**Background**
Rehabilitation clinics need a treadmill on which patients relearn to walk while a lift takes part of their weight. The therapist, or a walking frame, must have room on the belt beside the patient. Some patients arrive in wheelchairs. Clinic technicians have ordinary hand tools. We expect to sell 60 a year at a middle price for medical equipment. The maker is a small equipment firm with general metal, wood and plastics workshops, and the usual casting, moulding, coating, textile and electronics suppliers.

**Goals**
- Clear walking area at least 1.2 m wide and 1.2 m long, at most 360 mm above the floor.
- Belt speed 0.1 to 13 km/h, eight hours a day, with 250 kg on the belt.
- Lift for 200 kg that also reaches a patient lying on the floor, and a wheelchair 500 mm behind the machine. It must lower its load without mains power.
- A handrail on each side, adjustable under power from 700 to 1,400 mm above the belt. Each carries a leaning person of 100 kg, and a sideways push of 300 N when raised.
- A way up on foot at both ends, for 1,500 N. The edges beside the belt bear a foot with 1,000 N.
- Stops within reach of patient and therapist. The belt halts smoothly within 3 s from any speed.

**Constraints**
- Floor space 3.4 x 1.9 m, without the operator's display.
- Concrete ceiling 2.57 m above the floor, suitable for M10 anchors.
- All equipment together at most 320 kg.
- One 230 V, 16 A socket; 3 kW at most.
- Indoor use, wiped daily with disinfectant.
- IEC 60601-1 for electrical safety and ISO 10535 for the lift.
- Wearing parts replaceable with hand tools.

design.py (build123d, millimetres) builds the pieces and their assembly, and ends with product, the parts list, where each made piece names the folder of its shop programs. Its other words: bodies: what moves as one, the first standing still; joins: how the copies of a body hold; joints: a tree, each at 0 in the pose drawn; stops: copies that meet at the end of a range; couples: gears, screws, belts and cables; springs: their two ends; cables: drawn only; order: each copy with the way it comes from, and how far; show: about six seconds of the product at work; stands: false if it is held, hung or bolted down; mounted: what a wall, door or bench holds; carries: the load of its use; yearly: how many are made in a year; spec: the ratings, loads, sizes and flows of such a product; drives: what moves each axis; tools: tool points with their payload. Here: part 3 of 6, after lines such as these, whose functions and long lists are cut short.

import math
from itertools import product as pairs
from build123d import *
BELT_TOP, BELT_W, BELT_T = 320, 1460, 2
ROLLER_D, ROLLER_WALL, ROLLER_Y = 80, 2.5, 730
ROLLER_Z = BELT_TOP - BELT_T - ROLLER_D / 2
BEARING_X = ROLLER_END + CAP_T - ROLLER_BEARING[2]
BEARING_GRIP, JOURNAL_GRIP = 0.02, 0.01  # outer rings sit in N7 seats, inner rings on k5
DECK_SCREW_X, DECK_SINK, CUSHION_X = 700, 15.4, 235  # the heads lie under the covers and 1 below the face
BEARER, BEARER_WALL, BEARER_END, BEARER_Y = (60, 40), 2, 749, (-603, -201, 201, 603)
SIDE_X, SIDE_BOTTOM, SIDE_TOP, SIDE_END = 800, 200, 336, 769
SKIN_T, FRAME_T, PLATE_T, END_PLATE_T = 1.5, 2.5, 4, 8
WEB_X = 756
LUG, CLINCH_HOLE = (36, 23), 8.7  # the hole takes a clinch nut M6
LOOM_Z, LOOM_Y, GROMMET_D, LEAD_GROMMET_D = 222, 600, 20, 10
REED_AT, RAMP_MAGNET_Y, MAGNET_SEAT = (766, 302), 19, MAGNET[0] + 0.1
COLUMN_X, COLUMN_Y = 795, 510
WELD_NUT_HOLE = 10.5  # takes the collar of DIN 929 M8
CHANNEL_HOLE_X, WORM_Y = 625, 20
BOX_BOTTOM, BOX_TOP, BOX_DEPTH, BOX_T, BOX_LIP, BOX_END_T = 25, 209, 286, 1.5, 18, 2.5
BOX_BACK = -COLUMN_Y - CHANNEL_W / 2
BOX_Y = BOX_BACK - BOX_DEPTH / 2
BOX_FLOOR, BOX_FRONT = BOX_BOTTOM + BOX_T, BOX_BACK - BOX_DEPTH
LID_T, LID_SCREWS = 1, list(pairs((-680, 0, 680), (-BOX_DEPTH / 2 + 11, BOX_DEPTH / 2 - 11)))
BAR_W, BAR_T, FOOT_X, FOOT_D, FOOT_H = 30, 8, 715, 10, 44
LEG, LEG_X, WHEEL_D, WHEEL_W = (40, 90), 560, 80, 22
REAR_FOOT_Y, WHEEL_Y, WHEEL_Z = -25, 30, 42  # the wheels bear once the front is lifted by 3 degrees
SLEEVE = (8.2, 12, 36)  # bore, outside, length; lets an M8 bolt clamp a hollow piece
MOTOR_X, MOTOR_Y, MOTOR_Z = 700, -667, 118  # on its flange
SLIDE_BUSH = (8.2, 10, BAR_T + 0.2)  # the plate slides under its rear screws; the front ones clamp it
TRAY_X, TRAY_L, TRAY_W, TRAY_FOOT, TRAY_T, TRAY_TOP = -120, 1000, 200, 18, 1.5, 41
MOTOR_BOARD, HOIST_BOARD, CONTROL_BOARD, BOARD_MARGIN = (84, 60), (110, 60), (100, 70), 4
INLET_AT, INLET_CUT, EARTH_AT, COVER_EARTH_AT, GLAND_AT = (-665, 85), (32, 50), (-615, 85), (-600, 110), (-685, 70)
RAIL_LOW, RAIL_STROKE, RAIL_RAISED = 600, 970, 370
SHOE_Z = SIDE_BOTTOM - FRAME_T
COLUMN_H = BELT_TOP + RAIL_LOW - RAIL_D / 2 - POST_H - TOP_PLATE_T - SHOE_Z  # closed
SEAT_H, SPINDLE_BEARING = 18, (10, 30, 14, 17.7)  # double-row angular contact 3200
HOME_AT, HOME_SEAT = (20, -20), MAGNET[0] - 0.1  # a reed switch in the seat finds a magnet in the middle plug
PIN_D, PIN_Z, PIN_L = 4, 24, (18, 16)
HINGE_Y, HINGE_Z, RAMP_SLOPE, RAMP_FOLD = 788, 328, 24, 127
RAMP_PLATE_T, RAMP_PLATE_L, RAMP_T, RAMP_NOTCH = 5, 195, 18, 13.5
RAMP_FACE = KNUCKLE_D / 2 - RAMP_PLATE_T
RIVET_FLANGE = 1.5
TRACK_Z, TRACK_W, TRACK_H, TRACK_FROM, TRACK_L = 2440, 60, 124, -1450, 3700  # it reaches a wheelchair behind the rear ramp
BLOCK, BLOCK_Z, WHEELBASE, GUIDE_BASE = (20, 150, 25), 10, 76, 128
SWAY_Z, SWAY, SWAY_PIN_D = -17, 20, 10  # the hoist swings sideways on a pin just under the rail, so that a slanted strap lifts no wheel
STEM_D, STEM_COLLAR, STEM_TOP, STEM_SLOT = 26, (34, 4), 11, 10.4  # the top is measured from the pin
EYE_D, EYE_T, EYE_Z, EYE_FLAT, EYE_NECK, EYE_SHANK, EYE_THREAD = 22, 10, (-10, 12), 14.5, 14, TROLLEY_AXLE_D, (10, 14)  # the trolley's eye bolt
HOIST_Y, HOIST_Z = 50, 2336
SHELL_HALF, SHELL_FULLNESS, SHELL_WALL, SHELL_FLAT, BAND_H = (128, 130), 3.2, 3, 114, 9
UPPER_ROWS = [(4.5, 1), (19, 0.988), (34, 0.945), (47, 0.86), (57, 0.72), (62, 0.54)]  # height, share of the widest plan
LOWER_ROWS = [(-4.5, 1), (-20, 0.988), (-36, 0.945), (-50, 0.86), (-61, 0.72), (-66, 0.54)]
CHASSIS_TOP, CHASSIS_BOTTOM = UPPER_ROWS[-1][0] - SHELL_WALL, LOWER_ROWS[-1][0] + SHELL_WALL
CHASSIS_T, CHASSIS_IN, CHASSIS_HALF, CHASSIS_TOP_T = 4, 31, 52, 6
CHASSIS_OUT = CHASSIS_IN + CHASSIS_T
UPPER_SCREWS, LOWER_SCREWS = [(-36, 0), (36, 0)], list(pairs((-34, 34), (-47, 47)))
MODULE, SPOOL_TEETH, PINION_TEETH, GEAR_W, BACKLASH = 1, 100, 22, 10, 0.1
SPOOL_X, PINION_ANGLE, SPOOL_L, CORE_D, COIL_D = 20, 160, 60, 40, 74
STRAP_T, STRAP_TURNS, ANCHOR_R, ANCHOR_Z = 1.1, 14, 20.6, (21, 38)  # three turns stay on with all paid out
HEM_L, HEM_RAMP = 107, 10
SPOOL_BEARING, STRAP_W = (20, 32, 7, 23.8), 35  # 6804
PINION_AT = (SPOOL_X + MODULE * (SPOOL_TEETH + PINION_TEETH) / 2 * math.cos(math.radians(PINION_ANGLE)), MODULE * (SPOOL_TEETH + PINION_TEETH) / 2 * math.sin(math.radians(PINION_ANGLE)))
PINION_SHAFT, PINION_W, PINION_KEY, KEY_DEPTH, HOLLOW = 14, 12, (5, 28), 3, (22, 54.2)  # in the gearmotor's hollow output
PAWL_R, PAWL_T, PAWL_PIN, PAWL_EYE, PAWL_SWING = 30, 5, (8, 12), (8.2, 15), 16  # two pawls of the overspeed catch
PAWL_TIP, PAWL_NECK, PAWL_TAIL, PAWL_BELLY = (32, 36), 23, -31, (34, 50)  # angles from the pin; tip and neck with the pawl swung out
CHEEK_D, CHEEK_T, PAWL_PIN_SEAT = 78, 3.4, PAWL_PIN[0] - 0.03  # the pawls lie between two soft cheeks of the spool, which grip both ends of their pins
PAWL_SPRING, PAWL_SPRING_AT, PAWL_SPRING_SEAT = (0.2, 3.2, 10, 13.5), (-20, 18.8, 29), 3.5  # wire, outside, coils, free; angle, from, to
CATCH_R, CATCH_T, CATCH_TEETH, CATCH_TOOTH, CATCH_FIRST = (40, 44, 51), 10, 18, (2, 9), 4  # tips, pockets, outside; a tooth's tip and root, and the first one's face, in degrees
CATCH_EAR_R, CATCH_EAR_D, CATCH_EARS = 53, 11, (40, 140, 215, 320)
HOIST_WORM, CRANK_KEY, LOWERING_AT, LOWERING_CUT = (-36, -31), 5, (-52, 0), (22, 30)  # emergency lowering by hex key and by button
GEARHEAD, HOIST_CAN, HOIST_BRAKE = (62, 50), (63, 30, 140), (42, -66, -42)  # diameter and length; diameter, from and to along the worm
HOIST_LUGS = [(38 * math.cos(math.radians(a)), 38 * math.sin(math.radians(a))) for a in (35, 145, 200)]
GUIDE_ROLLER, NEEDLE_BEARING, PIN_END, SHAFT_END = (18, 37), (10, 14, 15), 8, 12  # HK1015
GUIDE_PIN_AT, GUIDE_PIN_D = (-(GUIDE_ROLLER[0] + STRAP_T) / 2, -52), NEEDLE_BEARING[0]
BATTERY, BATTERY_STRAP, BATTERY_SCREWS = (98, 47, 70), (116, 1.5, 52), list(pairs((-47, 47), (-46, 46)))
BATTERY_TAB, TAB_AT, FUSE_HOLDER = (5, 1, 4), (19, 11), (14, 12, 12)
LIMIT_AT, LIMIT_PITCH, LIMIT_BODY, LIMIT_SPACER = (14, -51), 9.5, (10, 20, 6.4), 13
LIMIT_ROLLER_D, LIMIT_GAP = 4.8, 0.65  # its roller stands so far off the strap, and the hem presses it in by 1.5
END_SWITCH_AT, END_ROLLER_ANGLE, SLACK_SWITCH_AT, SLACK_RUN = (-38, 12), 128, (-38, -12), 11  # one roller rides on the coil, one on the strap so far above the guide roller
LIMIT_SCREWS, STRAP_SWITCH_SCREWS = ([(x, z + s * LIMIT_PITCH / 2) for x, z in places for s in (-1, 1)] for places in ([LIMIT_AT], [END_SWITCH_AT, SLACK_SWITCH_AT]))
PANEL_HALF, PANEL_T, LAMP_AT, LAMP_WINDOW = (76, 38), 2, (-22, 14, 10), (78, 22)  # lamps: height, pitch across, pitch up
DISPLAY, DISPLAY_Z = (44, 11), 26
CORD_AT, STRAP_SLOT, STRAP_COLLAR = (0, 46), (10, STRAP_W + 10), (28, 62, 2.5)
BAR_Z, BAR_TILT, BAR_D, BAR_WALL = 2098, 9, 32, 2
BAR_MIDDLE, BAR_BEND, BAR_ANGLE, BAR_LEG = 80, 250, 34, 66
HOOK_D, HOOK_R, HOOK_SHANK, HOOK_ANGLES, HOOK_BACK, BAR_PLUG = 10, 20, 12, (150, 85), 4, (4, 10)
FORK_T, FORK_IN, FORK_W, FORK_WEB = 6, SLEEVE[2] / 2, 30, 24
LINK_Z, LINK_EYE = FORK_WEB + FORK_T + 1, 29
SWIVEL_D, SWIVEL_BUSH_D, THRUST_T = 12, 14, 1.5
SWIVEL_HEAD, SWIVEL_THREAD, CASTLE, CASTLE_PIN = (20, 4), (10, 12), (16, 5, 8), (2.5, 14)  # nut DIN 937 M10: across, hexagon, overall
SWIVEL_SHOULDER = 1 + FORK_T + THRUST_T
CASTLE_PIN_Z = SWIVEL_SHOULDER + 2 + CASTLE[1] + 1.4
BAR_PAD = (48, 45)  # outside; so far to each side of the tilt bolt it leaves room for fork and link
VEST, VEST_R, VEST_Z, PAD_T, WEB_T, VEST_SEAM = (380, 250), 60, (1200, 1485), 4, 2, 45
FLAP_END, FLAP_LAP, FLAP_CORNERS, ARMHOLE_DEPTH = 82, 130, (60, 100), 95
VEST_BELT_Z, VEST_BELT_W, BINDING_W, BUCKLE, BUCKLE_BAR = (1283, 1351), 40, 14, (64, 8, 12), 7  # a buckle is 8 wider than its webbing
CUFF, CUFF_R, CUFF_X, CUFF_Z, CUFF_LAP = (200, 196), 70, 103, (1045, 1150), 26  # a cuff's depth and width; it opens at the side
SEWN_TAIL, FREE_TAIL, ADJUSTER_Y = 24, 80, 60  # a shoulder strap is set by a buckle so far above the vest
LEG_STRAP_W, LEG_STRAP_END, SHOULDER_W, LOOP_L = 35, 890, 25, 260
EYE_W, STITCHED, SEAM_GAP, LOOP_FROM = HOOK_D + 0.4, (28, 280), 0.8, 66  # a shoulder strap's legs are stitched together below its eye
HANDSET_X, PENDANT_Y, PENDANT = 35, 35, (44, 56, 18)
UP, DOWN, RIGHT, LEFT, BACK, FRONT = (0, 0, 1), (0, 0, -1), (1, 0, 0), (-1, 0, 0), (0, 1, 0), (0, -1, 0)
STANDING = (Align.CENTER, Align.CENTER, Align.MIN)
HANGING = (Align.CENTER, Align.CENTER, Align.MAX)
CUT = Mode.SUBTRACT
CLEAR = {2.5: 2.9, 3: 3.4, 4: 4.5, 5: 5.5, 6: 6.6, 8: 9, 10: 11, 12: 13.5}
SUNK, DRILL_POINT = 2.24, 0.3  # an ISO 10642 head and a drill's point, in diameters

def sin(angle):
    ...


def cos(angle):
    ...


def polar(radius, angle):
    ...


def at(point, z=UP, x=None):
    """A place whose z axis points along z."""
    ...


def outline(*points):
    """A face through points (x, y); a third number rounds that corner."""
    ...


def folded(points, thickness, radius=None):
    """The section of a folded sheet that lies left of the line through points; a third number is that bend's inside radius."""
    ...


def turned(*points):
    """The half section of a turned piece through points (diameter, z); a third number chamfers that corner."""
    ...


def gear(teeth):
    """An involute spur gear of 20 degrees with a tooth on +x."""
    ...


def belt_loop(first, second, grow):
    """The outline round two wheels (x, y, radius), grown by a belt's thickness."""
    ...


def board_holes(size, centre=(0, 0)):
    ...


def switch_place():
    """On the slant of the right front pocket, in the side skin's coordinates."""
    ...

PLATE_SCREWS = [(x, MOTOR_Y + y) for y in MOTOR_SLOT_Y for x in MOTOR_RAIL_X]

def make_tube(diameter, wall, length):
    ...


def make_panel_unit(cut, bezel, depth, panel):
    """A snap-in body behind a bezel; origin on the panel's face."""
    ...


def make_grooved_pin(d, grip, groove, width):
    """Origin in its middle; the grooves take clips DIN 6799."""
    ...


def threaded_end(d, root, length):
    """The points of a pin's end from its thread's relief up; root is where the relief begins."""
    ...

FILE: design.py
def make_trolley_eye():
    """Pressed into the trolley and held by a nut."""
    (low, high), (d, length), shoulder = EYE_Z, EYE_THREAD, BLOCK_Z - SWAY_Z
    root = shoulder + BLOCK[2] - 2.5
    with BuildPart() as eye:
        revolve(turned((0, low), (EYE_D, low), (EYE_D, high, 0.5), (EYE_NECK, high), (EYE_NECK, shoulder), (EYE_SHANK + 0.03, shoulder), (EYE_SHANK + 0.03, root, 0.5), *threaded_end(d, root, length)))
        with Locations(*[(0, s * (EYE_T + EYE_D) / 2, EYE_FLAT) for s in (-1, 1)]):
            Box(2 * EYE_D, EYE_D, 2 * EYE_FLAT, align=HANGING, mode=CUT)
        with Locations(at((0, 0, 0), BACK)):
            Hole(SWAY_PIN_D / 2)
    return eye.part


STEM_PIN_Z = TRACK_Z + SWAY_Z - HOIST_Z - CHASSIS_TOP
STEM_FLOOR = STEM_PIN_Z + EYE_Z[0] * cos(SWAY) - EYE_D / 2 * sin(SWAY)  # the eye's corners end the sway on it


def make_stem(forked=True):
    """The hoist hangs on its collar, under the chassis' top; origin on the chassis."""
    (collar, height), top = STEM_COLLAR, STEM_PIN_Z + STEM_TOP
    with BuildPart() as stem:
        revolve(turned((0, -CHASSIS_TOP_T - height), (collar, -CHASSIS_TOP_T - height, 0.5), (collar, -CHASSIS_TOP_T), (STEM_D, -CHASSIS_TOP_T), (STEM_D, top, 0.5), (0, top)))
        if forked:
            with Locations((0, 0, STEM_FLOOR)):
                Box(collar, STEM_SLOT, top, align=STANDING, mode=CUT)
            with Locations(at((0, 0, STEM_PIN_Z), BACK)):
                Hole(SWAY_PIN_D / 2)
    return stem.part


def make_sway_pin():
    return make_grooved_pin(SWAY_PIN_D - 0.05, STEM_D + 0.2, 8, 1.1)  # DIN 6799 - 8


# ================================================================ hoist
def shell_plan(share, inset=0.0):
    """The hoist's outline in plan."""
    a, b = (half * share - inset for half in SHELL_HALF)
    ways = [(k + 0.5) * 360 / 32 for k in range(32)]
    reach = lambda t: (abs(cos(t)) ** SHELL_FULLNESS + abs(sin(t)) ** SHELL_FULLNESS) ** (-1 / SHELL_FULLNESS)
    return Face(Wire([Edge.make_spline([Vector(a * reach(t) * cos(t), b * reach(t) * sin(t)) for t in ways], periodic=True, parameters=list(range(33)))]))


def shell_body(rows, wall=0.0):
    """One half of the hoist as a solid, less a wall, with its flat for the indicator."""
    way, last = math.copysign(1, rows[-1][0]), len(rows) - 1
    lean = lambda k: (k / last) ** 2
    with BuildPart() as body:
        loft([Pos(0, 0, z - way * (wall * lean(k) + (k == 0) * bool(wall))) * shell_plan(share, wall * (1 - 0.4 * lean(k))) for k, (z, share) in enumerate(rows)])
        split(bisect_by=Plane.YZ.offset(SHELL_FLAT - wall), keep=Keep.BOTTOM)
    return body.part


def make_upper_shell():
    outside, room = shell_body(UPPER_ROWS), shell_body(UPPER_ROWS, SHELL_WALL)
    with BuildPart() as shell:
        add(outside)
        add(room, mode=CUT)
        Hole(STEM_D / 2 + 0.5)
        with Locations(*UPPER_SCREWS):
            Hole(CLEAR[4] / 2)
        with Locations(at((SHELL_FLAT, 0, DISPLAY_Z), RIGHT)):
            Box(DISPLAY[0] + 6.6, DISPLAY[1] + 6.6, 4 * SHELL_WALL, mode=CUT)
    return shell.part


def key_way_in():
    """The way for the hex key that lowers the load by hand, in line with the worm.."""
    return at((-SHELL_HALF[0], HOIST_WORM[0] - CHASSIS_OUT, PINION_AT[1] + HOIST_WORM[1]), LEFT)


def make_lower_shell():
    outside, room = shell_body(LOWER_ROWS), shell_body(LOWER_ROWS, SHELL_WALL)
    with BuildPart() as shell:
        add(outside)
        add(room, mode=CUT)
        with BuildSketch(Plane.XY.offset(LOWER_ROWS[-1][0])):  # the collar round the strap
            RectangleRounded(*STRAP_COLLAR[:2], 10)
        extrude(amount=-STRAP_COLLAR[2], taper=40)
        with BuildSketch():
            SlotOverall(*STRAP_SLOT[::-1], rotation=90)
            with Locations(CORD_AT):
                Circle(3)
            with Locations(*LOWER_SCREWS):
                Circle(CLEAR[4] / 2)
            with Locations(LOWERING_AT):
                Rectangle(*LOWERING_CUT)
        extrude(amount=LOWER_ROWS[-1][0] - STRAP_COLLAR[2], mode=CUT)
        with Locations(key_way_in()):
            Hole(CRANK_KEY - 1, 20)
        with Locations(at((SHELL_FLAT, 0, LAMP_AT[0]), RIGHT)):
            Box(LAMP_WINDOW[0] + 0.6, LAMP_WINDOW[1] + 0.6, 4 * SHELL_WALL, mode=CUT)
    return shell.part


def make_band():
    """The dark bumper between the shells, with a lip inside each."""
    bumper, lip, room = (shell_plan(1, inset).split(Plane.YZ.offset(SHELL_FLAT - inset), Keep.BOTTOM) for inset in (-1.5, SHELL_WALL + 0.6, SHELL_WALL + 2.4))
    with BuildPart() as band:
        extrude(Pos(0, 0, -BAND_H / 2) * bumper, BAND_H, dir=UP)
        extrude(Pos(0, 0, -BAND_H / 2 - 3.5) * lip, BAND_H + 7, dir=UP)
        extrude(Pos(0, 0, -BAND_H) * room, 2 * BAND_H, dir=UP, mode=CUT)
        with Locations(key_way_in()):
            Hole(CRANK_KEY - 1, 20)
    return band.part


def make_lowering_button():
    """Origin on the shell's underside.."""
    return make_panel_unit(LOWERING_CUT, 1.5, 26, SHELL_WALL)


def make_cord_bush():
    """Origin on the shell's underside."""
    with BuildPart() as bush:
        revolve(turned((3.4, -18), (6, -18), (10, -3), (10, 0), (6, 0), (6, SHELL_WALL), (7.5, SHELL_WALL), (6, SHELL_WALL + 2), (3.4, SHELL_WALL + 2)))
    return bush.part


def make_shell_panel(lamps=False):
    """Half of the oval on the hoist's flat; origin on its straight edge, +y away from the band."""
    half, height = PANEL_HALF
    with BuildPart() as panel:
        extrude(outline((-half, 0, 1), (half, 0, 1), (half - 12, height - 8, 28), (0, height + 1, 190), (12 - half, height - 8, 28)), PANEL_T)
        if lamps:
            with Locations((0, -LAMP_AT[0] - BAND_H / 2)), GridLocations(*LAMP_AT[1:], 5, 2):
                Hole(3)
        else:
            with Locations((0, DISPLAY_Z - BAND_H / 2)):
                Box(DISPLAY[0] + 0.4, DISPLAY[1] + 0.4, 3 * PANEL_T, mode=CUT)
    return panel.part


def make_lamp_panel():
    return make_shell_panel(lamps=True)


def make_lamp_module():
    """Origin on the back of the lamp panel."""
    with BuildPart() as lamps:
        Box(*LAMP_WINDOW, 6, align=HANGING)
        with GridLocations(*LAMP_AT[1:], 5, 2):
            Cylinder(2.8, PANEL_T + 0.5, align=STANDING)
    return lamps.part


def make_charge_display():
    """Origin on the back of the shell panel."""
    with BuildPart() as display:
        Box(DISPLAY[0] + 6, DISPLAY[1] + 6, 6, align=HANGING)
        Box(*DISPLAY, PANEL_T - 0.5, align=STANDING)
    return display.part


def make_side_plate(side, holes, sunk=()):
    """One cheek of the chassis, with two feet for the lower shell; holes lists places (x, z) with their diameter, and sunk with their countersunk screw."""
    foot, heel = LOWER_SCREWS[-1][1] + 8, CHASSIS_BOTTOM + 3 * CHASSIS_T
    section = folded([(CHASSIS_IN, CHASSIS_TOP), (CHASSIS_IN, CHASSIS_BOTTOM), (foot, CHASSIS_BOTTOM)], CHASSIS_T)
    edge = [(CHASSIS_HALF, CHASSIS_TOP), (CHASSIS_HALF, 53), (70, 42, 8), (70, -42, 8), (56, heel, 6), (44, heel), (44, CHASSIS_BOTTOM), (24, CHASSIS_BOTTOM), (24, heel), (-24, heel),
            (-24, CHASSIS_BOTTOM), (-44, CHASSIS_BOTTOM), (-44, heel), (-56, heel, 6), (-80, -10, 10), (-80, 50, 8), (-60, 50), (-CHASSIS_HALF, 53), (-CHASSIS_HALF, CHASSIS_TOP)]
    middle = side * (CHASSIS_IN + CHASSIS_T / 2)
    with BuildPart() as plate:
        extrude(Rot(0, 0, 90 - 90 * side) * (Plane.YZ * section), 90, both=True)
        extrude(Plane.XZ * outline(*edge), foot, both=True, mode=Mode.INTERSECT)
        tongue = outline((19.5, heel), (19.5, CHASSIS_BOTTOM + 0.5, 3), (-19.5, CHASSIS_BOTTOM + 0.5, 3), (-19.5, heel))  # for guide pin and switch
        extrude(Plane.XZ.offset(-middle) * tongue, CHASSIS_T / 2, both=True)
        for spots, diameter in holes:
            with Locations(*[at((x, middle, z), BACK) for x, z in spots]):
                Hole(diameter / 2, CHASSIS_T)
        for spots, screw in sunk:
            with Locations(*[at((x, side * CHASSIS_OUT, z), (0, side, 0)) for x, z in spots]):
                CounterSinkHole(CLEAR[screw] / 2, SUNK * screw / 2, 2 * CHASSIS_T, counter_sink_angle=90)
        with Locations(*[(x, y, CHASSIS_BOTTOM) for x, y in LOWER_SCREWS if side * y > 0]):
            Hole(4 / 2, 2 * CHASSIS_T)
    return plate.part


def make_motor_side_plate():
    lugs = [(PINION_AT[0] + x, PINION_AT[1] + z) for x, z in HOIST_LUGS]
    return make_side_plate(-1, [([(SPOOL_X, 0)], SHAFT_END + 0.1), ([GUIDE_PIN_AT], PIN_END + 0.1), ([PINION_AT], 26), (lugs, 4)])


CATCH_SCREWS = [(SPOOL_X + CATCH_EAR_R * cos(a), CATCH_EAR_R * sin(a)) for a in CATCH_EARS]


def make_battery_side_plate():
    return make_side_plate(1, [([(SPOOL_X, 0)], SPOOL_BEARING[0] + 0.1), ([GUIDE_PIN_AT], GUIDE_PIN_D + 0.1), (BATTERY_SCREWS, 4), (LIMIT_SCREWS, CLEAR[2.5])],
                           [(CATCH_SCREWS, 5), (STRAP_SWITCH_SCREWS, 2.5)])


def make_chassis_top():
    """Welded between the side plates; origin on its top."""
    with BuildPart() as top:
        Box(2 * CHASSIS_HALF, 2 * CHASSIS_IN, CHASSIS_TOP_T, align=HANGING)
        Hole((STEM_D + 0.2) / 2)
        with Locations(*UPPER_SCREWS):
            Hole(4 / 2)
    return top.part


SPOOL_FLANGE = SPOOL_L - PAWL_PIN[1]
PAWLS_ON_SPOOL = [at((0, 0, (SPOOL_FLANGE + SPOOL_L + PAWL_T) / 2), DOWN, way) for way in (LEFT, RIGHT)]
SPRING_ON_PAWL = at((*polar(PAWL_SPRING_AT[1], PAWL_SPRING_AT[0]), PAWL_T / 2), (*polar(1, PAWL_SPRING_AT[0]), 0), UP)


def make_spool(seat=SPOOL_BEARING[1] - BEARING_GRIP):
    """Gear, strap core and the pawls' two cheeks in one; origin on the gear's outer face."""
    width, low, high = SPOOL_BEARING[2], SPOOL_FLANGE + CHEEK_T, SPOOL_L - CHEEK_T
    with BuildPart() as spool:
        extrude(gear(SPOOL_TEETH), GEAR_W, dir=UP)
        revolve(turned((0, GEAR_W), (CORE_D, GEAR_W), (CORE_D, SPOOL_FLANGE), (CHEEK_D, SPOOL_FLANGE), (CHEEK_D, low), (CORE_D, low), (CORE_D, high), (CHEEK_D, high),
                       (CHEEK_D, SPOOL_L, 0.5), (0, SPOOL_L)))
        revolve(turned((0, 0), (seat + 1, 0), (seat, 0.5), (seat, width), (26, width), (26, SPOOL_L - width), (seat, SPOOL_L - width),
                       (seat, SPOOL_L - 0.5), (seat + 1, SPOOL_L), (0, SPOOL_L)), mode=CUT)
        with Locations(*[at((0, -ANCHOR_R, z), FRONT) for z in ANCHOR_Z]):
            CounterSinkHole(4 / 2, SUNK * 4 / 2, ANCHOR_R / 2, counter_sink_angle=90)
        with Locations((-PAWL_R, 0, SPOOL_L), (PAWL_R, 0, SPOOL_L)):
            Hole(PAWL_PIN_SEAT / 2, PAWL_PIN[1])
        with Locations(*[pawl * SPRING_ON_PAWL for pawl in PAWLS_ON_SPOOL]):
            Cylinder(PAWL_SPRING_SEAT / 2, 3, align=STANDING, mode=CUT)
            Cone(0, PAWL_SPRING_SEAT / 2, DRILL_POINT * PAWL_SPRING_SEAT, align=HANGING, mode=CUT)
    return spool.part


def swung(radius, angle):
    """Where the point of a pawl lies at rest that has this radius and angle once the pawl is out."""
    arm = (Vector(polar(radius, angle)) - Vector(PAWL_R, 0)).rotate(Axis.Z, PAWL_SWING)
    return PAWL_R + arm.X, arm.Y

def make_pawl():
    """Flies out against its spring when the spool runs away; origin on the spool's axis, its pin on +x, its tip toward +y.

    At rest its belly lies on the spool's hub. Swung out, its tip lies in a pocket of the ring, and the load draws it in.
    """
    (angle, _, floor), (tooth, pocket, _), hub, eye = PAWL_SPRING_AT, CATCH_R, CORE_D / 2, PAWL_EYE[1] / 2
    with BuildPart() as pawl:
        with BuildSketch():
            add(outline(swung(pocket, PAWL_TIP[0]), swung(pocket, PAWL_TIP[1]), swung(tooth - 5, PAWL_TIP[1]), polar(hub - 1, PAWL_BELLY[1]), polar(hub - 1, PAWL_BELLY[0]),
                        (PAWL_R - eye, 0), (*polar(floor - 3, PAWL_TAIL), 1), (*polar(floor + 4, PAWL_TAIL), 2), (PAWL_R + eye, -eye / 2, eye), swung(tooth - 0.8, PAWL_NECK)))
            Circle(hub, mode=CUT)
            Rectangle(2 * floor, PAWL_SPRING_SEAT, rotation=angle, mode=CUT)
        extrude(amount=PAWL_T)
        with Locations((PAWL_R, 0)):
            Hole(PAWL_EYE[0] / 2)
    return pawl.part


def make_pawl_spring():
    return make_tube(PAWL_SPRING[1], PAWL_SPRING[0], PAWL_SPRING_AT[2] - PAWL_SPRING_AT[1])


def make_catch_ring():
    """Its teeth stop the pawls as the strap runs out; origin on the side plate. The lug at its foot passes the limit switch's screws."""
    (tip, pocket, outside), (land, root) = CATCH_R, CATCH_TOOTH
    with BuildPart() as ring:
        with BuildSketch():
            Circle(outside)
            with Locations(*[polar(CATCH_EAR_R, a) for a in CATCH_EARS]):
                Circle(CATCH_EAR_D / 2)
            with Locations((LIMIT_AT[0] - SPOOL_X, LIMIT_AT[1])):
                SlotCenterToCenter(LIMIT_PITCH, CATCH_EAR_D - 1, rotation=90)
            Circle(pocket, mode=CUT)
            with PolarLocations(0, CATCH_TEETH, CATCH_FIRST):
                add(outline(polar(tip, 0), polar(pocket + 1, 0), polar(pocket + 1, root), polar(pocket, root), polar(tip, land)))
        extrude(amount=CATCH_T)
        with Locations(*[polar(CATCH_EAR_R, a) for a in CATCH_EARS]):
            Hole(5 / 2)
        with Locations(*[(x - SPOOL_X, z) for x, z in LIMIT_SCREWS]):
            Hole(CLEAR[2.5] / 2)
    return ring.part


def make_strap_coil():
    """The strap as it lies wound on the spool, in the spool's coordinates; it unwinds the way that the pawls point.

    Two screws draw its first turn into their countersinks; it is drawn with holes round their heads.
    """
    step = (COIL_D - CORE_D) / 4 / STRAP_TURNS
    with BuildPart() as coil:
        with BuildSketch(Plane.XY.offset(SPOOL_FLANGE - STRAP_W - 0.5)):
            with BuildLine():
                inner, outer = ([CenterArc((k % 2 * step, 0), start + k * step, -180 * (k % 2), -180) for k in range(2 * STRAP_TURNS)]
                                for start in (CORE_D / 2, CORE_D / 2 + STRAP_T))
                Line(inner[0] @ 0, outer[0] @ 0)
                Line(inner[-1] @ 1, outer[-1] @ 1)
            make_face()
        extrude(amount=STRAP_W)
        with Locations(*[at((0, -CORE_D / 2 - STRAP_T - 0.05, z), FRONT) for z in ANCHOR_Z]):
            Cylinder(SUNK * 4 / 2, 2 * STRAP_T, align=HANGING, mode=CUT)
    return coil.part


KEY_ON_PINION = at((PINION_SHAFT / 2 - KEY_DEPTH, 0, -HOLLOW[1] / 2), RIGHT, UP)


def make_round_key(size):
    """DIN 6885 form A; origin on the keyway's floor."""
    with BuildPart() as key:
        with BuildSketch():
            SlotOverall(size[1], size[0])
        extrude(amount=size[0])
    return key.part


def make_pinion(shaft=PINION_SHAFT):
    """In one with its shaft; origin on its shoulder. The groove is for DIN 6799 - 10."""
    clip, key = -HOLLOW[1] - 0.1, make_round_key(PINION_KEY)
    with BuildPart() as pinion:
        extrude(gear(PINION_TEETH), PINION_W, dir=UP)
        revolve(turned((0, clip - 4.5), (shaft, clip - 4.5, 0.5), (shaft, clip - 1.3), (10, clip - 1.3), (10, clip), (shaft, clip), (shaft, 0), (0, 0)))
        add(KEY_ON_PINION * key, mode=CUT)
    return pinion.part


def make_stepped_pin(body, end, groove, width):
    """Spans the chassis; origin on its shoulder, its clip outside the plate at -z."""
    clip = -CHASSIS_T - 0.1
    with BuildPart() as pin:
        revolve(turned((0, clip - 3.5), (end, clip - 3.5, 0.5), (end, clip - width), (groove, clip - width), (groove, clip), (end, clip), (end, 0),
                       (body, 0, 0.5), (body, CHASSIS_IN + CHASSIS_OUT - 0.2, 0.5), (0, CHASSIS_IN + CHASSIS_OUT - 0.2)))
    return pin.part


def make_spool_shaft():
    return make_stepped_pin(SPOOL_BEARING[0], SHAFT_END, 10, 1.3)  # DIN 6799 - 10


def make_guide_pin():
    return make_stepped_pin(GUIDE_PIN_D, PIN_END, 6, 0.8)  # DIN 6799 - 6


def make_guide_roller():
    """Leads the strap out under the trolley's middle, on two needle bearings."""
    (outside, length), seat, depth = GUIDE_ROLLER, NEEDLE_BEARING[1] - BEARING_GRIP, NEEDLE_BEARING[2]
    with BuildPart() as roller:
        revolve(turned((seat, 0, 0.4), (outside, 0, 0.5), (outside, length, 0.5), (seat, length, 0.4),
                       (seat, length - depth), (12, length - depth), (12, depth), (seat, depth)))
    return roller.part


def make_strap_eye():
    """The strap's end, laid round its sleeve and sewn back in two layers as the hem that stops the lift; origin on the bolt."""
    radius, throat, near, far = SLEEVE[1] / 2, 20, STRAP_T / 2, 2.5 * STRAP_T
    with BuildPart() as eye:
        with BuildSketch(Plane.XZ):
            add(belt_loop((0, 0, radius), (0, throat, 0.3), STRAP_T))
            add(outline((near, throat - 6), (far, throat - 6), (far, HEM_L - HEM_RAMP), (near + 0.3, HEM_L), (near, HEM_L)))
            add(belt_loop((0, 0, radius), (0, throat, 0.3), 0), mode=CUT)
        extrude(amount=STRAP_W / 2, both=True)
    return eye.part


def make_hoist_gearmotor():
    """Worm gearmotor with its brake; origin on its flange, output along +y."""
    (can, start, end), (brake, tail, neck) = HOIST_CAN, HOIST_BRAKE
    worm = at((0, *HOIST_WORM), RIGHT)
    with BuildPart() as motor:
        with Locations(at((0, 0, 0), FRONT)):
            Cylinder(GEARHEAD[0] / 2, GEARHEAD[1], align=STANDING)
        with Locations(*[at((x, 0, z), FRONT) for x, z in HOIST_LUGS]):
            Cylinder(8, 6, align=STANDING)
            Hole(CLEAR[4] / 2, 7)
        revolve(worm * turned((0, tail), (brake, tail, 1), (brake, neck), (26, neck), (26, start), (can, start, 1), (can, end - 8), (can / 2, end), (0, end)), worm.z_axis)  # brake, worm, motor
        with BuildSketch(worm * Pos(0, 0, tail)):  # a key in the worm's end turns it against the brake
            RegularPolygon(CRANK_KEY / 2, 6, major_radius=False)
        extrude(amount=6, mode=CUT)
        with Locations(at((0, 0, 0), BACK)):
            Cylinder(12.9, CHASSIS_T - 0.5, align=STANDING)
            Hole((HOLLOW[0] + 0.1) / 2)
    return motor.part


def make_hoist_output():
    """The gearmotor's hollow shaft; origin on the pinion's shoulder."""
    with BuildPart() as output:
        Cylinder(HOLLOW[0] / 2, HOLLOW[1], align=HANGING)
        Hole((PINION_SHAFT + 0.02) / 2)
        Box(PINION_SHAFT / 2 + 2.3, PINION_KEY[0], HOLLOW[1], align=(Align.MIN, Align.CENTER, Align.MAX), mode=CUT)
    return output.part


def make_battery():
    with BuildPart() as battery:
        Box(*BATTERY)
        fillet(battery.edges(), 3)
        with Locations(*[(TAB_AT[0], s * TAB_AT[1], BATTERY[2] / 2) for s in (-1, 1)]):
            Box(*BATTERY_TAB, align=STANDING)
    return battery.part


def make_battery_fuse():
    """A blade fuse in a holder that is pushed on to a battery's plus tab; origin on the battery's top."""
    with BuildPart() as fuse:
        Box(*FUSE_HOLDER, align=STANDING)
        Box(11, 4, FUSE_HOLDER[2] + 2, align=STANDING)
        Box(BATTERY_TAB[0], BATTERY_TAB[1] - 0.04, BATTERY_TAB[2], align=STANDING, mode=CUT)  # its spring grips the tab
    return fuse.part


def make_battery_strap():
    """Holds both batteries to the chassis and carries the board; origin on the chassis."""
    width, t, foot = BATTERY_STRAP
    half = [(0, foot), (0, BATTERY[2] / 2), (BATTERY[1], BATTERY[2] / 2)]
    with BuildPart() as strap:
        extrude(Plane.YZ * folded(half + [(y, -z) for y, z in half[::-1]], t), width / 2, both=True)
        end = BATTERY[0] + 0.1  # two tongues go round the batteries' ends
        extrude(folded([(-end, BATTERY[1] - 14), (-end, BATTERY[1]), (end, BATTERY[1]), (end, BATTERY[1] - 14)], t), 8, both=True)
        with Locations(*[at((x, 0, z), BACK) for x, z in BATTERY_SCREWS]):
            Hole(CLEAR[4] / 2, 2 * t)
        with Locations(*[at((x, BATTERY[1], z), BACK) for x, z in board_holes(HOIST_BOARD)]):
            Hole(4.2 / 2, 2 * t)
        with Locations(at((LIMIT_AT[0], 0, -foot), BACK)):  # round the limit switch's upper screw
            Box(8, 18, 4 * t, mode=CUT)
    return strap.part


def make_lever_switch(place, root, roller):
    """A microswitch at place whose lever runs from the points root to a roller; place and roller are the hoist's (x, z). Origin between its screws, on its spacers."""
    roller = (roller[0] - place[0], roller[1] - place[1])
    with BuildPart() as switch:
        Box(*LIMIT_BODY, align=STANDING)
        with BuildSketch(Plane.XY.offset(1.2)):
            add(folded([*root, roller], 0.4))
            with Locations(roller):
                Circle(LIMIT_ROLLER_D / 2)
        extrude(amount=4)
        with GridLocations(0, LIMIT_PITCH, 1, 2):
            Hole(2.5 / 2)
    return switch.part


COIL_R, GUIDE_R = (COIL_D + STRAP_T) / 2, -GUIDE_PIN_AT[0]  # to the strap's middle
STRAP_SLANT = math.degrees(math.atan2(-GUIDE_PIN_AT[1], SPOOL_X + GUIDE_R) - math.acos((COIL_R + GUIDE_R) / math.hypot(SPOOL_X + GUIDE_R, GUIDE_PIN_AT[1])))
ON_STRAP = (STRAP_T + LIMIT_ROLLER_D) / 2 + 0.05


def make_limit_switch():
    """Ends the lift when the strap's hem meets its roller."""
    return make_lever_switch(LIMIT_AT, [(-4, 8), (-6.5, 8)], ((STRAP_T + LIMIT_ROLLER_D) / 2 + LIMIT_GAP, LIMIT_AT[1] - 4.5))


def make_end_switch():
    """Its roller follows the coil inward, and ends the way down when three turns are left."""
    x, z = polar(COIL_R + ON_STRAP, END_ROLLER_ANGLE)
    return make_lever_switch(END_SWITCH_AT, [(4, 2)], (SPOOL_X + x, z))


def make_slack_switch():
    """The taut strap holds its roller back; a slack one lets it go on by 5, and that ends the way down."""
    x, z, _ = Vector(GUIDE_PIN_AT) + Vector(GUIDE_R - ON_STRAP, SLACK_RUN).rotate(Axis.Z, STRAP_SLANT)
    return make_lever_switch(SLACK_SWITCH_AT, [(4, -2)], (x, z))


# ================================================================ spreader bar
def make_clevis(eye, base_hole):
    """A U with an eye in each leg; origin on the outside of its web, legs along +z."""
    out, half, top = FORK_IN + FORK_T, FORK_W / 2, eye + FORK_W / 2
    with BuildPart() as clevis:
        extrude(Plane.YZ * folded([(-out, top), (-out, 0), (out, 0), (out, top)], FORK_T), half, both=True)
        extrude(Plane.XZ * outline((-half, 0), (half, 0), (half, top, half - 1), (-half, top, half - 1)), out, both=True, mode=Mode.INTERSECT)
        Hole(base_hole / 2, 2 * FORK_T)
        with Locations(at((0, 0, eye), BACK)):
            Hole(8.3 / 2)
    return clevis.part


def make_strap_link():
    return make_clevis(LINK_EYE, SWIVEL_BUSH_D)


def make_fork():
    return make_clevis(FORK_WEB + FORK_T, SWIVEL_D)


def make_swivel_bush():
    """Origin under its flange."""
    bore, sleeve = SWIVEL_D + 0.1, SWIVEL_BUSH_D - 0.02
    with BuildPart() as bush:
        revolve(turned((bore, -FORK_T), (sleeve, -FORK_T, 0.3), (sleeve, 0), (22, 0), (22, THRUST_T), (bore, THRUST_T)))
    return bush.part


def make_swivel_pin():
    """The fork hangs on its head, and it hangs on a pinned castle nut in the link; origin on the fork's top."""
    (head, height), (d, length), shank = SWIVEL_HEAD, SWIVEL_THREAD, SWIVEL_D + 0.04
    with BuildPart() as pin:
        revolve(turned((0, -FORK_T - height), (head, -FORK_T - height), (head, -FORK_T), (shank, -FORK_T), (shank, SWIVEL_SHOULDER), *threaded_end(d, SWIVEL_SHOULDER, length)))
        with Locations(at((0, 0, CASTLE_PIN_Z), RIGHT)):
            Hole(CASTLE_PIN[0] / 2)
    return pin.part


def make_castle_nut():
    across, hexagon, height = CASTLE
    plain = make_nut(SWIVEL_THREAD[0], across, hexagon)
    with BuildPart() as nut:
        add(plain)
        Cylinder(across / 2 - 0.5, height, align=STANDING)
        Hole(SWIVEL_THREAD[0] / 2)
        with Locations((0, 0, hexagon)), PolarLocations(0, 3, angular_range=180):
            Box(2 * across, 2.8, height, align=STANDING, mode=CUT)
    return nut.part


BAR_END = (BAR_MIDDLE / 2 + BAR_BEND * sin(BAR_ANGLE) + BAR_LEG * cos(BAR_ANGLE), -BAR_BEND * (1 - cos(BAR_ANGLE)) - BAR_LEG * sin(BAR_ANGLE))


def bar_tube(outside, inside):
    """A tube along the spreader bar's line; origin on the tilt bolt."""
    corner = BAR_MIDDLE / 2 + BAR_BEND * math.tan(math.radians(BAR_ANGLE / 2))
    with BuildPart() as tube:
        with BuildLine(Plane.XZ) as path:
            FilletPolyline((-BAR_END[0], BAR_END[1]), (-corner, 0), (corner, 0), BAR_END, radius=BAR_BEND)
        with BuildSketch(at((-BAR_END[0], 0, BAR_END[1]), (cos(BAR_ANGLE), 0, sin(BAR_ANGLE)), BACK)):
            Circle(outside / 2)
            Circle(inside / 2, mode=CUT)
        sweep(path=path.line)
    return tube.part


def make_spreader_bar():
    """Origin on the tilt bolt."""
    plain = bar_tube(BAR_D, BAR_D - 2 * BAR_WALL)
    with BuildPart() as bar:
        add(plain)
        with Locations(at((0, 0, 0), BACK)):
            Hole((SLEEVE[1] + 0.2) / 2)
    return bar.part


def make_bar_pad():
    """A foam sleeve round the spreader bar; below the fork only its underside runs through. Origin on the tilt bolt."""
    outside, half = BAR_PAD
    sleeve = bar_tube(outside, BAR_D + 0.1)
    with BuildPart() as pad:
        add(sleeve)
        with Locations((0, 0, -BAR_D / 2)):
            Box(2 * half, 2 * outside, 2 * outside, align=STANDING, mode=CUT)
    return pad.part


def make_bar_plug():
    (flange, depth), spigot, bore = BAR_PLUG, BAR_D - 2 * BAR_WALL - 0.3, HOOK_D + 0.2
    with BuildPart() as plug:
        revolve(turned((bore, -depth), (spigot, -depth, 0.8), (spigot, 0), (BAR_D, 0), (BAR_D, flange, 2), (bore, flange, 0.5)))
    return plug.part


def make_hook():
    """Origin on the bar's end; its shank runs along +z, and it curls toward +x."""
    shank = BAR_PLUG[0] + HOOK_SHANK
    with BuildPart() as hook:
        with BuildLine(Plane.XZ) as path:
            Line((0, -BAR_PLUG[1]), (0, shank))
            throat = CenterArc((HOOK_R, shank), HOOK_R, 180, -HOOK_ANGLES[0])
            back = PolarLine(throat @ 1, HOOK_BACK, 90 - HOOK_ANGLES[0])
            JernArc(back @ 1, back % 1, HOOK_R, -HOOK_ANGLES[1])
        with BuildSketch(Plane.XY.offset(-BAR_PLUG[1])):
            Circle(HOOK_D / 2)
        sweep(path=path.line)
    return hook.part


# ================================================================ harness; the patient is left out
def make_wrap(size, radius, thickness, height, right, left):
    """A strip laid round a rounded oblong, open at the front; right and left are the points (x, lift off the oblong) of its ends."""
    x, y = size[0] / 2, size[1] / 2
    right, left = ([(along, -y - lift, thickness) for along, lift in end] for end in (right, left))
    with BuildPart() as wrap:
        extrude(folded([*right, (x, -y), (x, y), (-x, y), (-x, -y), *left[::-1]], thickness, radius - thickness), height)
    return wrap.part


def make_pad(size, radius, height, end, lap):
    """Its left end laps over the right one."""
    under = -PAD_T - 0.5
    return make_wrap(size, radius, PAD_T, height, [(end - lap, under), (end + 2, under), (end + 14, 0)], [(end, 0)])


def make_webbing(size, radius, height, seam, buckled=False):
    """A buckled one's ends turn back round the buckle's bars, and the left one is pulled to tighten it."""
    half = BUCKLE[0] / 2 - BUCKLE_BAR
    right, left = ([(seam + s * (half + tail), BUCKLE_BAR), (seam + s * half, BUCKLE_BAR), (seam + s * half, 0)] if buckled else [(seam + s, 0)]
                   for s, tail in ((1, SEWN_TAIL), (-1, FREE_TAIL)))
    return make_wrap([v + 2 * WEB_T for v in size], radius + WEB_T, WEB_T, height, right, left)


VEST_H, CUFF_H, ARMHOLE_HALF = VEST_Z[1] - VEST_Z[0], CUFF_Z[1] - CUFF_Z[0], VEST[1] / 2 - VEST_R - 1
FLAP_ROOT = FLAP_END - FLAP_CORNERS[1] - 2


def flap_face(inset):
    """The end of the vest's flap as (x, z), set in by so much."""
    (low, high), end = FLAP_CORNERS, FLAP_END - inset
    return outline((FLAP_ROOT, inset), (end, inset, low - inset), (end, VEST_H - inset, high - inset), (FLAP_ROOT, VEST_H - inset))


def armhole_face(inset):
    """An armhole with its binding as (y, z), set in by so much."""
    half, low = ARMHOLE_HALF - inset, VEST_H - ARMHOLE_DEPTH - BINDING_W + inset
    return outline((-half, VEST_H), (-half, low, half - 4), (half, low, half - 4), (half, VEST_H))


def make_vest():
    pad = make_pad(VEST, VEST_R, VEST_H, FLAP_END, FLAP_LAP)
    with BuildPart() as vest:
        add(pad)
        with BuildSketch(Plane.XZ.offset(VEST[1] / 2)):
            add(outline((FLAP_ROOT, 0), (FLAP_END, 0), (FLAP_END, VEST_H), (FLAP_ROOT, VEST_H)))
            add(flap_face(BINDING_W), mode=CUT)
        extrude(amount=-PAD_T, mode=CUT)
        extrude(Plane.YZ * armhole_face(BINDING_W), VEST[0], both=True, mode=CUT)
    return vest.part


def make_edging(face, thickness):
    """A binding that follows a curved edge."""
    with BuildPart() as edging:
        with BuildSketch():
            add(face(0))
            add(face(BINDING_W), mode=CUT)
        extrude(amount=thickness)
    return edging.part


def make_flap_binding():
    return make_edging(flap_face, PAD_T)


def make_armhole_binding():
    return make_edging(armhole_face, WEB_T)


def make_top_binding():
    """A quarter of the vest's top edge, from its middle to an armhole."""
    x, y = VEST[0] / 2 + WEB_T, VEST[1] / 2 + WEB_T
    with BuildPart() as binding:
        extrude(folded([(x, ARMHOLE_HALF), (x, y), (0.5, y)], WEB_T, VEST_R), BINDING_W / 2, both=True)
    return binding.part


def make_vest_belt():
    return make_webbing(VEST, VEST_R, VEST_BELT_W, VEST_SEAM, buckled=True)


def make_binding():
    return make_webbing(VEST, VEST_R, BINDING_W, VEST_SEAM)


def make_cuff():
    return make_pad(CUFF, CUFF_R, CUFF_H, 0, CUFF_LAP)


def make_cuff_belt():
    return make_webbing(CUFF, CUFF_R, VEST_BELT_W, 0, buckled=True)


def make_cuff_binding():
    return make_webbing(CUFF, CUFF_R, BINDING_W, 0)


def make_leg_strap():
    """Runs down the vest to a thigh cuff; origin on the floor under the harness."""
    vest, cuff = VEST[1] / 2 + WEB_T, CUFF[0] / 2 + WEB_T
    with BuildPart() as strap:
        extrude(Plane.YZ * folded([(vest, VEST_Z[1]), (vest, VEST_Z[0] - 8), (cuff, CUFF_Z[1] - 20), (cuff, LEG_STRAP_END)], WEB_T, 20), LEG_STRAP_W / 2, both=True)
    return strap.part


def hook_place(side):
    """A spreader bar's end as it hangs."""
    end = at((BAR_END[0], 0, BAR_END[1]), (cos(BAR_ANGLE), 0, -sin(BAR_ANGLE)), (sin(BAR_ANGLE), 0, cos(BAR_ANGLE)))
    return Pos(0, HOIST_Y, BAR_Z) * Rot(0, -BAR_TILT, 0) * Rot(0, 0, 90 - 90 * side) * end


def shoulder_line(side):
    """A shoulder strap's place (origin in its hook's centre, +y toward the vest), its length, and half its spread on the vest."""
    centre = (hook_place(side) * Pos(HOOK_R, 0, BAR_PLUG[0] + HOOK_SHANK)).position
    way = Vector(side * CUFF_X, HOIST_Y, VEST_Z[1] + 10) - centre
    return at(centre, Vector(BACK).cross(way), BACK), way.length, VEST[1] / 2 + 2 * WEB_T


TURN_BACK = (BUCKLE[0] / 2 - BUCKLE_BAR - WEB_T, BUCKLE_BAR + 2 * WEB_T)  # a strap's outside, round a buckle's bar


def make_shoulder_strap(side):
    """Its eye is drawn tight round the hook's wire, and its ends turn back through the adjusters."""
    _, length, half = shoulder_line(side)
    bar, back = length - ADJUSTER_Y - TURN_BACK[0], half + TURN_BACK[1]
    seat = math.sqrt((HOOK_R - HOOK_D / 2) ** 2 - (SHOULDER_W / 2) ** 2)
    leg = [(back, bar - FREE_TAIL / 2), (back, bar, WEB_T), (half, bar, WEB_T), (half, bar - 20, 20), (SEAM_GAP / 2, STITCHED[1], 30),
           (SEAM_GAP / 2, STITCHED[0], WEB_T), (EYE_W / 2, HOOK_R + 1.5, WEB_T), (EYE_W / 2, seat, 3)]
    with BuildPart() as strap:
        extrude(folded(leg + [(-x, *rest) for x, *rest in leg[::-1]], WEB_T), SHOULDER_W / 2, both=True)
    return strap.part


def make_left_shoulder_strap():
    return make_shoulder_strap(-1)


def make_right_shoulder_strap():
    return make_shoulder_strap(1)


def make_shoulder_tab():
    """Sewn to a leg strap, and sewn shut round an adjuster's lower bar; origin under the adjuster, +x toward the vest."""
    (bar, back), shut = TURN_BACK, 2 * WEB_T + SEAM_GAP / 2
    with BuildPart() as tab:
        extrude(Plane.XZ * folded([(bar + 2 * SEWN_TAIL, shut), (bar + SEWN_TAIL, shut), (bar + SEWN_TAIL / 2, back), (bar, back), (bar, 0), (ADJUSTER_Y + 70, 0)], WEB_T), SHOULDER_W / 2, both=True)
    return tab.part


def make_strap_loop():
    """A spare loop by which a shoulder strap is hung shorter; it runs along +x."""
    with BuildPart() as loop:
        extrude(folded([(0, 0), (LOOP_L, 0, 18), (LOOP_L, 46, 18), (40, 2 * WEB_T + 0.5, 30), (0, 2 * WEB_T + 0.5)], WEB_T), SHOULDER_W / 2, both=True)
    return loop.part


def make_buckle(webbing=VEST_BELT_W):
    with BuildPart() as buckle:
        with BuildSketch():
            RectangleRounded(BUCKLE[0], webbing + BUCKLE[1], 5)
            with Locations(*[(2, s * (webbing / 2 - 3)) for s in (-1, 1)]):
                RectangleRounded(18, 6, 2, mode=CUT)
        extrude(amount=BUCKLE[2])
        for s in (-1, 1):  # a slot and a bar for each end of the belt
            bar = s * (BUCKLE[0] - BUCKLE_BAR) / 2
            with BuildSketch(Plane.XZ):
                with Locations((bar, BUCKLE[2] / 2)):
                    Rectangle(BUCKLE_BAR + 2 * WEB_T + 1, BUCKLE[2])
                with Locations((bar, WEB_T + BUCKLE_BAR / 2)):
                    RectangleRounded(BUCKLE_BAR, BUCKLE_BAR, WEB_T, mode=CUT)
            extrude(amount=webbing / 2 + 0.2, both=True, mode=CUT)
    return buckle.part


def make_handset():
    """Clipped over the back of the vest."""
    with BuildPart() as handset:
        with BuildSketch(Plane.XZ), Locations((0, -45)):
            RectangleRounded(50, 130, 12)
        extrude(amount=-22)
        extrude(Plane.YZ * outline((0, 0), (0, 3), (-PAD_T - WEB_T - 2, 3), (-PAD_T - WEB_T - 2, -40), (-PAD_T - WEB_T, -40), (-PAD_T - WEB_T, 0)), 12, both=True)
        with Locations(*[at((0, 22, z), BACK) for z in (-10, -35, -60)]):  # up, down, stop
            Cylinder(8, 1.5, align=STANDING)
    return handset.part


def make_stop_pendant():
    """A stop button clipped under the vest: the patient's at his right hand, and the therapist's at his left until it is worn."""
    (width, height, depth), grip = PENDANT, PAD_T + WEB_T
    with BuildPart() as pendant:
        with BuildSketch(Plane.XZ), Locations((0, height / 2 - 3)):
            RectangleRounded(width, height, 8)
        extrude(amount=-depth)
        extrude(Plane.YZ * outline((0, 0), (0, -3), (-grip - 2, -3), (-grip - 2, 40), (-grip, 40), (-grip, 0)), 12, both=True)
        with Locations(at((0, depth, height / 2 - 3), BACK)):
            Cylinder(9, 3, align=STANDING)
            with Locations((0, 0, 3)):
                Cone(16, 12, 6, align=STANDING)
    return pendant.part


# ================================================================ standard parts
def make_screw(d, length, head, key):
    """head: its half section from the shank up."""
    with BuildPart() as screw:
        revolve(turned((0, -length), (d, -length, 0.1 * d), *head, (0, head[-1][1])))
        with BuildSketch(Plane.XY.offset(head[-1][1])):
            RegularPolygon(key / 2, 6, major_radius=False)
        extrude(amount=-0.35 * d, mode=CUT)
    return screw.part


def make_cap_screw(d, length):
    head = {2.5: 4.5, 3: 5.5, 4: 7, 5: 8.5, 6: 10, 8: 13, 10: 16}[d]
    return make_screw(d, length, [(d, 0), (head, 0), (head, d, 0.1 * d)], 0.8 * d)


def make_button_screw(d, length):
    head = {3: 5.7, 4: 7.6, 5: 9.5, 6: 10.5, 8: 14}[d]
    return make_screw(d, length, [(d, 0), (head, 0), (head, 0.08 * d), (0.8 * head, 0.33 * d), (0.8 * d, 0.55 * d)], 0.6 * d)


def make_sunk_screw(d, length, head=SUNK):
    return make_screw(d, length, [(d, -(head - 1) * d / 2), (head * d, 0)], 0.6 * d)


def make_tapping_screw(d, length):
    return make_screw(d, length, [(d, 0), (1.9 * d, 0), (1.9 * d, 0.45 * d), (1.25 * d, 0.75 * d)], 0.5 * d)


def make_set_screw(d, length):
    return make_screw(d, length, [(d, 0)], 0.5 * d)


def make_hex_screw(d, length, across, height):
    with BuildPart() as screw:
        with BuildSketch():
            RegularPolygon(across / 2, 6, major_radius=False)
        extrude(amount=height)
        revolve(turned((0, -length), (d, -length, 0.06 * d), (d, 0), (0, 0)))
    return screw.part


def make_nut(d, across, height, flange=0):
    with BuildPart() as nut:
        with BuildSketch():
            RegularPolygon(across / 2, 6, major_radius=False)
        extrude(amount=height)
        if flange:
            Cylinder(flange / 2, 1.2, align=STANDING)
        Hole(d / 2)
    return nut.part


def make_lock_nut(d=8, across=13, hexagon=6.8, height=9.2):
    """ISO 7040."""
    plain = make_nut(d, across, hexagon)
    with BuildPart() as nut:
        add(plain)
        revolve(turned((0, hexagon - 1), (0.94 * across, hexagon - 1), (0.94 * across, hexagon), (0.8 * across, height), (0, height)))
        Hole(d / 2)
    return nut.part


def make_weld_nut():
    """DIN 929 M8, with its centring collar."""
    plain = make_nut(8, 14, 6.5)
    with BuildPart() as nut:
        add(plain)
        Cylinder((WELD_NUT_HOLE - 0.05) / 2, 0.8, align=HANGING)
        Hole(8 / 2)
    return nut.part


def make_floating_nut():
    """It slides 2 each way in its welded cage; both are drawn as one."""
    with BuildPart() as nut:
        Box(18, 22, 5, align=STANDING)
        Hole(6 / 2)
    return nut.part


def make_dowel(d, length, chamfer):
    with BuildPart() as dowel:
        revolve(turned((0, 0), (d, 0, chamfer), (d, length, chamfer), (0, length)))
    return dowel.part


def make_ring(bore, outside, thickness):
    return make_tube(outside, (outside - bore) / 2, thickness)


def make_inner_ring(bearing):
    return make_ring(bearing[0], bearing[3], bearing[2])


def make_outer_ring(bearing):
    return make_ring(bearing[3] + 0.1, bearing[1], bearing[2])


def make_e_clip(groove, outside, thickness):
    ring = make_ring(groove, outside, thickness)
    with BuildPart() as clip:
        add(ring)
        Box(outside, 0.85 * groove, 3 * thickness, align=(Align.MIN, Align.CENTER, Align.CENTER), mode=CUT)
    return clip.part


def make_spring_pin(length, d=PIN_D):
    with BuildPart() as pin:
        revolve(turned((0.6 * d, -length), (d, -length, 0.1 * d), (d, 0), (0.6 * d, 0)))
    return pin.part


def make_rivet_nut():
    with BuildPart() as nut:
        revolve(turned((6, -13), (9, -13, 0.5), (9, 0), (13, 0), (13, RIVET_FLANGE), (6, RIVET_FLANGE)))
    return nut.part


def make_clinch_nut():
    with BuildPart() as nut:
        revolve(turned((6, -0.9), (CLINCH_HOLE, -0.9), (CLINCH_HOLE, 0), (11, 0), (11, 4), (6, 4)))
    return nut.part


def make_levelling_foot():
    with BuildPart() as foot:
        revolve(turned((0, 0), (40, 0, 1), (40, 6), (18, 12), (FOOT_D, 12), (FOOT_D, FOOT_H, 1), (0, FOOT_H)))
    return foot.part


def make_wheel():
    with BuildPart() as wheel:
        revolve(turned((12.1, 1), (WHEEL_D, 1, 3), (WHEEL_D, WHEEL_W + 1, 3), (12.1, WHEEL_W + 1)))
    return wheel.part


def make_wheel_hub():
    with BuildPart() as hub:
        revolve(turned((8.2, 0), (18, 0), (18, 0.9), (12, 0.9), (12, WHEEL_W + 1.1), (18, WHEEL_W + 1.1), (18, WHEEL_W + 2), (8.2, WHEEL_W + 2)))
    return hub.part


def make_gland():
    with BuildPart() as gland:
        revolve(turned((6.5, -8), (12, -8), (12, 0), (17, 0), (17, 3.5), (12, 3.5), (12, 5.5), (16.7, 5.5), (16.7, 17), (12, 22), (6.5, 22)))
    return gland.part


# ================================================================ places
SIGNS = (-1, 1)
CORNERS = list(pairs(SIGNS, SIGNS))  # left front, left rear, right front, right rear
HALF_TURNS = [Rot(0, 0, 180), Location()]  # left and right, or front and rear
HANDS = [Rot(0, 180, 0), Location()]
COLUMNS = [Pos(sx * COLUMN_X, sy * COLUMN_Y, SHOE_Z) * Rot(0, 0, 90 - 90 * sx) for sx, sy in CORNERS]
MIDDLES = [column * Pos(0, 0, RAIL_RAISED / 2) for column in COLUMNS]
INNERS = [column * Pos(0, 0, RAIL_RAISED) for column in COLUMNS]
TOPS = [inner * Pos(0, 0, COLUMN_H) for inner in INNERS]
RAIL_Z = BELT_TOP + RAIL_LOW + RAIL_RAISED
AXLE_ENDS = [at((sx * BEARING_X, sy * ROLLER_Y, ROLLER_Z), (sx, 0, 0), UP) for sx, sy in CORNERS]
RAMPS = [end * Pos(0, HINGE_Y, HINGE_Z) * Rot(-RAMP_SLOPE, 0, 0) for end in HALF_TURNS]
HINGES = [end * at((0, HINGE_Y, HINGE_Z), (s, 0, 0), UP) for end in HALF_TURNS for s in SIGNS]
BOX = Pos(0, BOX_Y, BOX_BOTTOM)
TRAY = Pos(TRAY_X, BOX_Y, TRAY_TOP)
MOTOR, SHAFT = (at((MOTOR_X, MOTOR_Y, MOTOR_Z), RIGHT, x) for x in (BACK, UP))
SWITCH = Pos(SIDE_X, 0, SIDE_BOTTOM) * switch_place()
FEET = [(s * FOOT_X, BOX_Y) for s in SIGNS] + [(s * LEG_X, COLUMN_Y + REAR_FOOT_Y) for s in SIGNS]
LEGS = [Pos(s * LEG_X, COLUMN_Y, BOX_BOTTOM) for s in SIGNS]
WHEELS = [at((s * (LEG_X - LEG[0] / 2), COLUMN_Y + WHEEL_Y, WHEEL_Z), (-s, 0, 0)) for s in SIGNS]
PLATE_SEATS = [Pos(x, y, BOX_FLOOR + BAR_T + (SLIDE_BUSH[2] if y > MOTOR_Y else BAR_T)) for x, y in PLATE_SCREWS]
EARTH_STUDS = [at((EARTH_AT[0], BOX_BACK, EARTH_AT[1]), BACK), at((COVER_EARTH_AT[0], BOX_FRONT - LID_T, COVER_EARTH_AT[1]), FRONT)]
CHANNEL_GROMMETS = [Pos(sx * CHANNEL_HOLE_X, sy * COLUMN_Y + sx * WORM_Y, SHOE_Z) for sx, sy in CORNERS]
DECK_SCREWS, MIDDLE_CUSHIONS = ([(s * x, y) for y in BEARER_Y for s in SIGNS] for x in (DECK_SCREW_X, CUSHION_X))
WEB_GROMMETS = [at((s * WEB_X, y, LOOM_Z), (s, 0, 0)) for s, y in ((-1, 0), (-1, -LOOM_Y), (1, 0), (1, -LOOM_Y), (1, LOOM_Y))]
RAMP_SWITCHES = [end * at((REED_AT[0], SIDE_END + END_PLATE_T, REED_AT[1]), BACK) for end in HALF_TURNS]
HOME_SWITCHES = [column * Pos(*HOME_AT, SEAT_H + 1) for column in COLUMNS]
UNDERSIDES = [ramp * Pos(0, 0, RAMP_FACE - RAMP_T) for ramp in RAMPS]
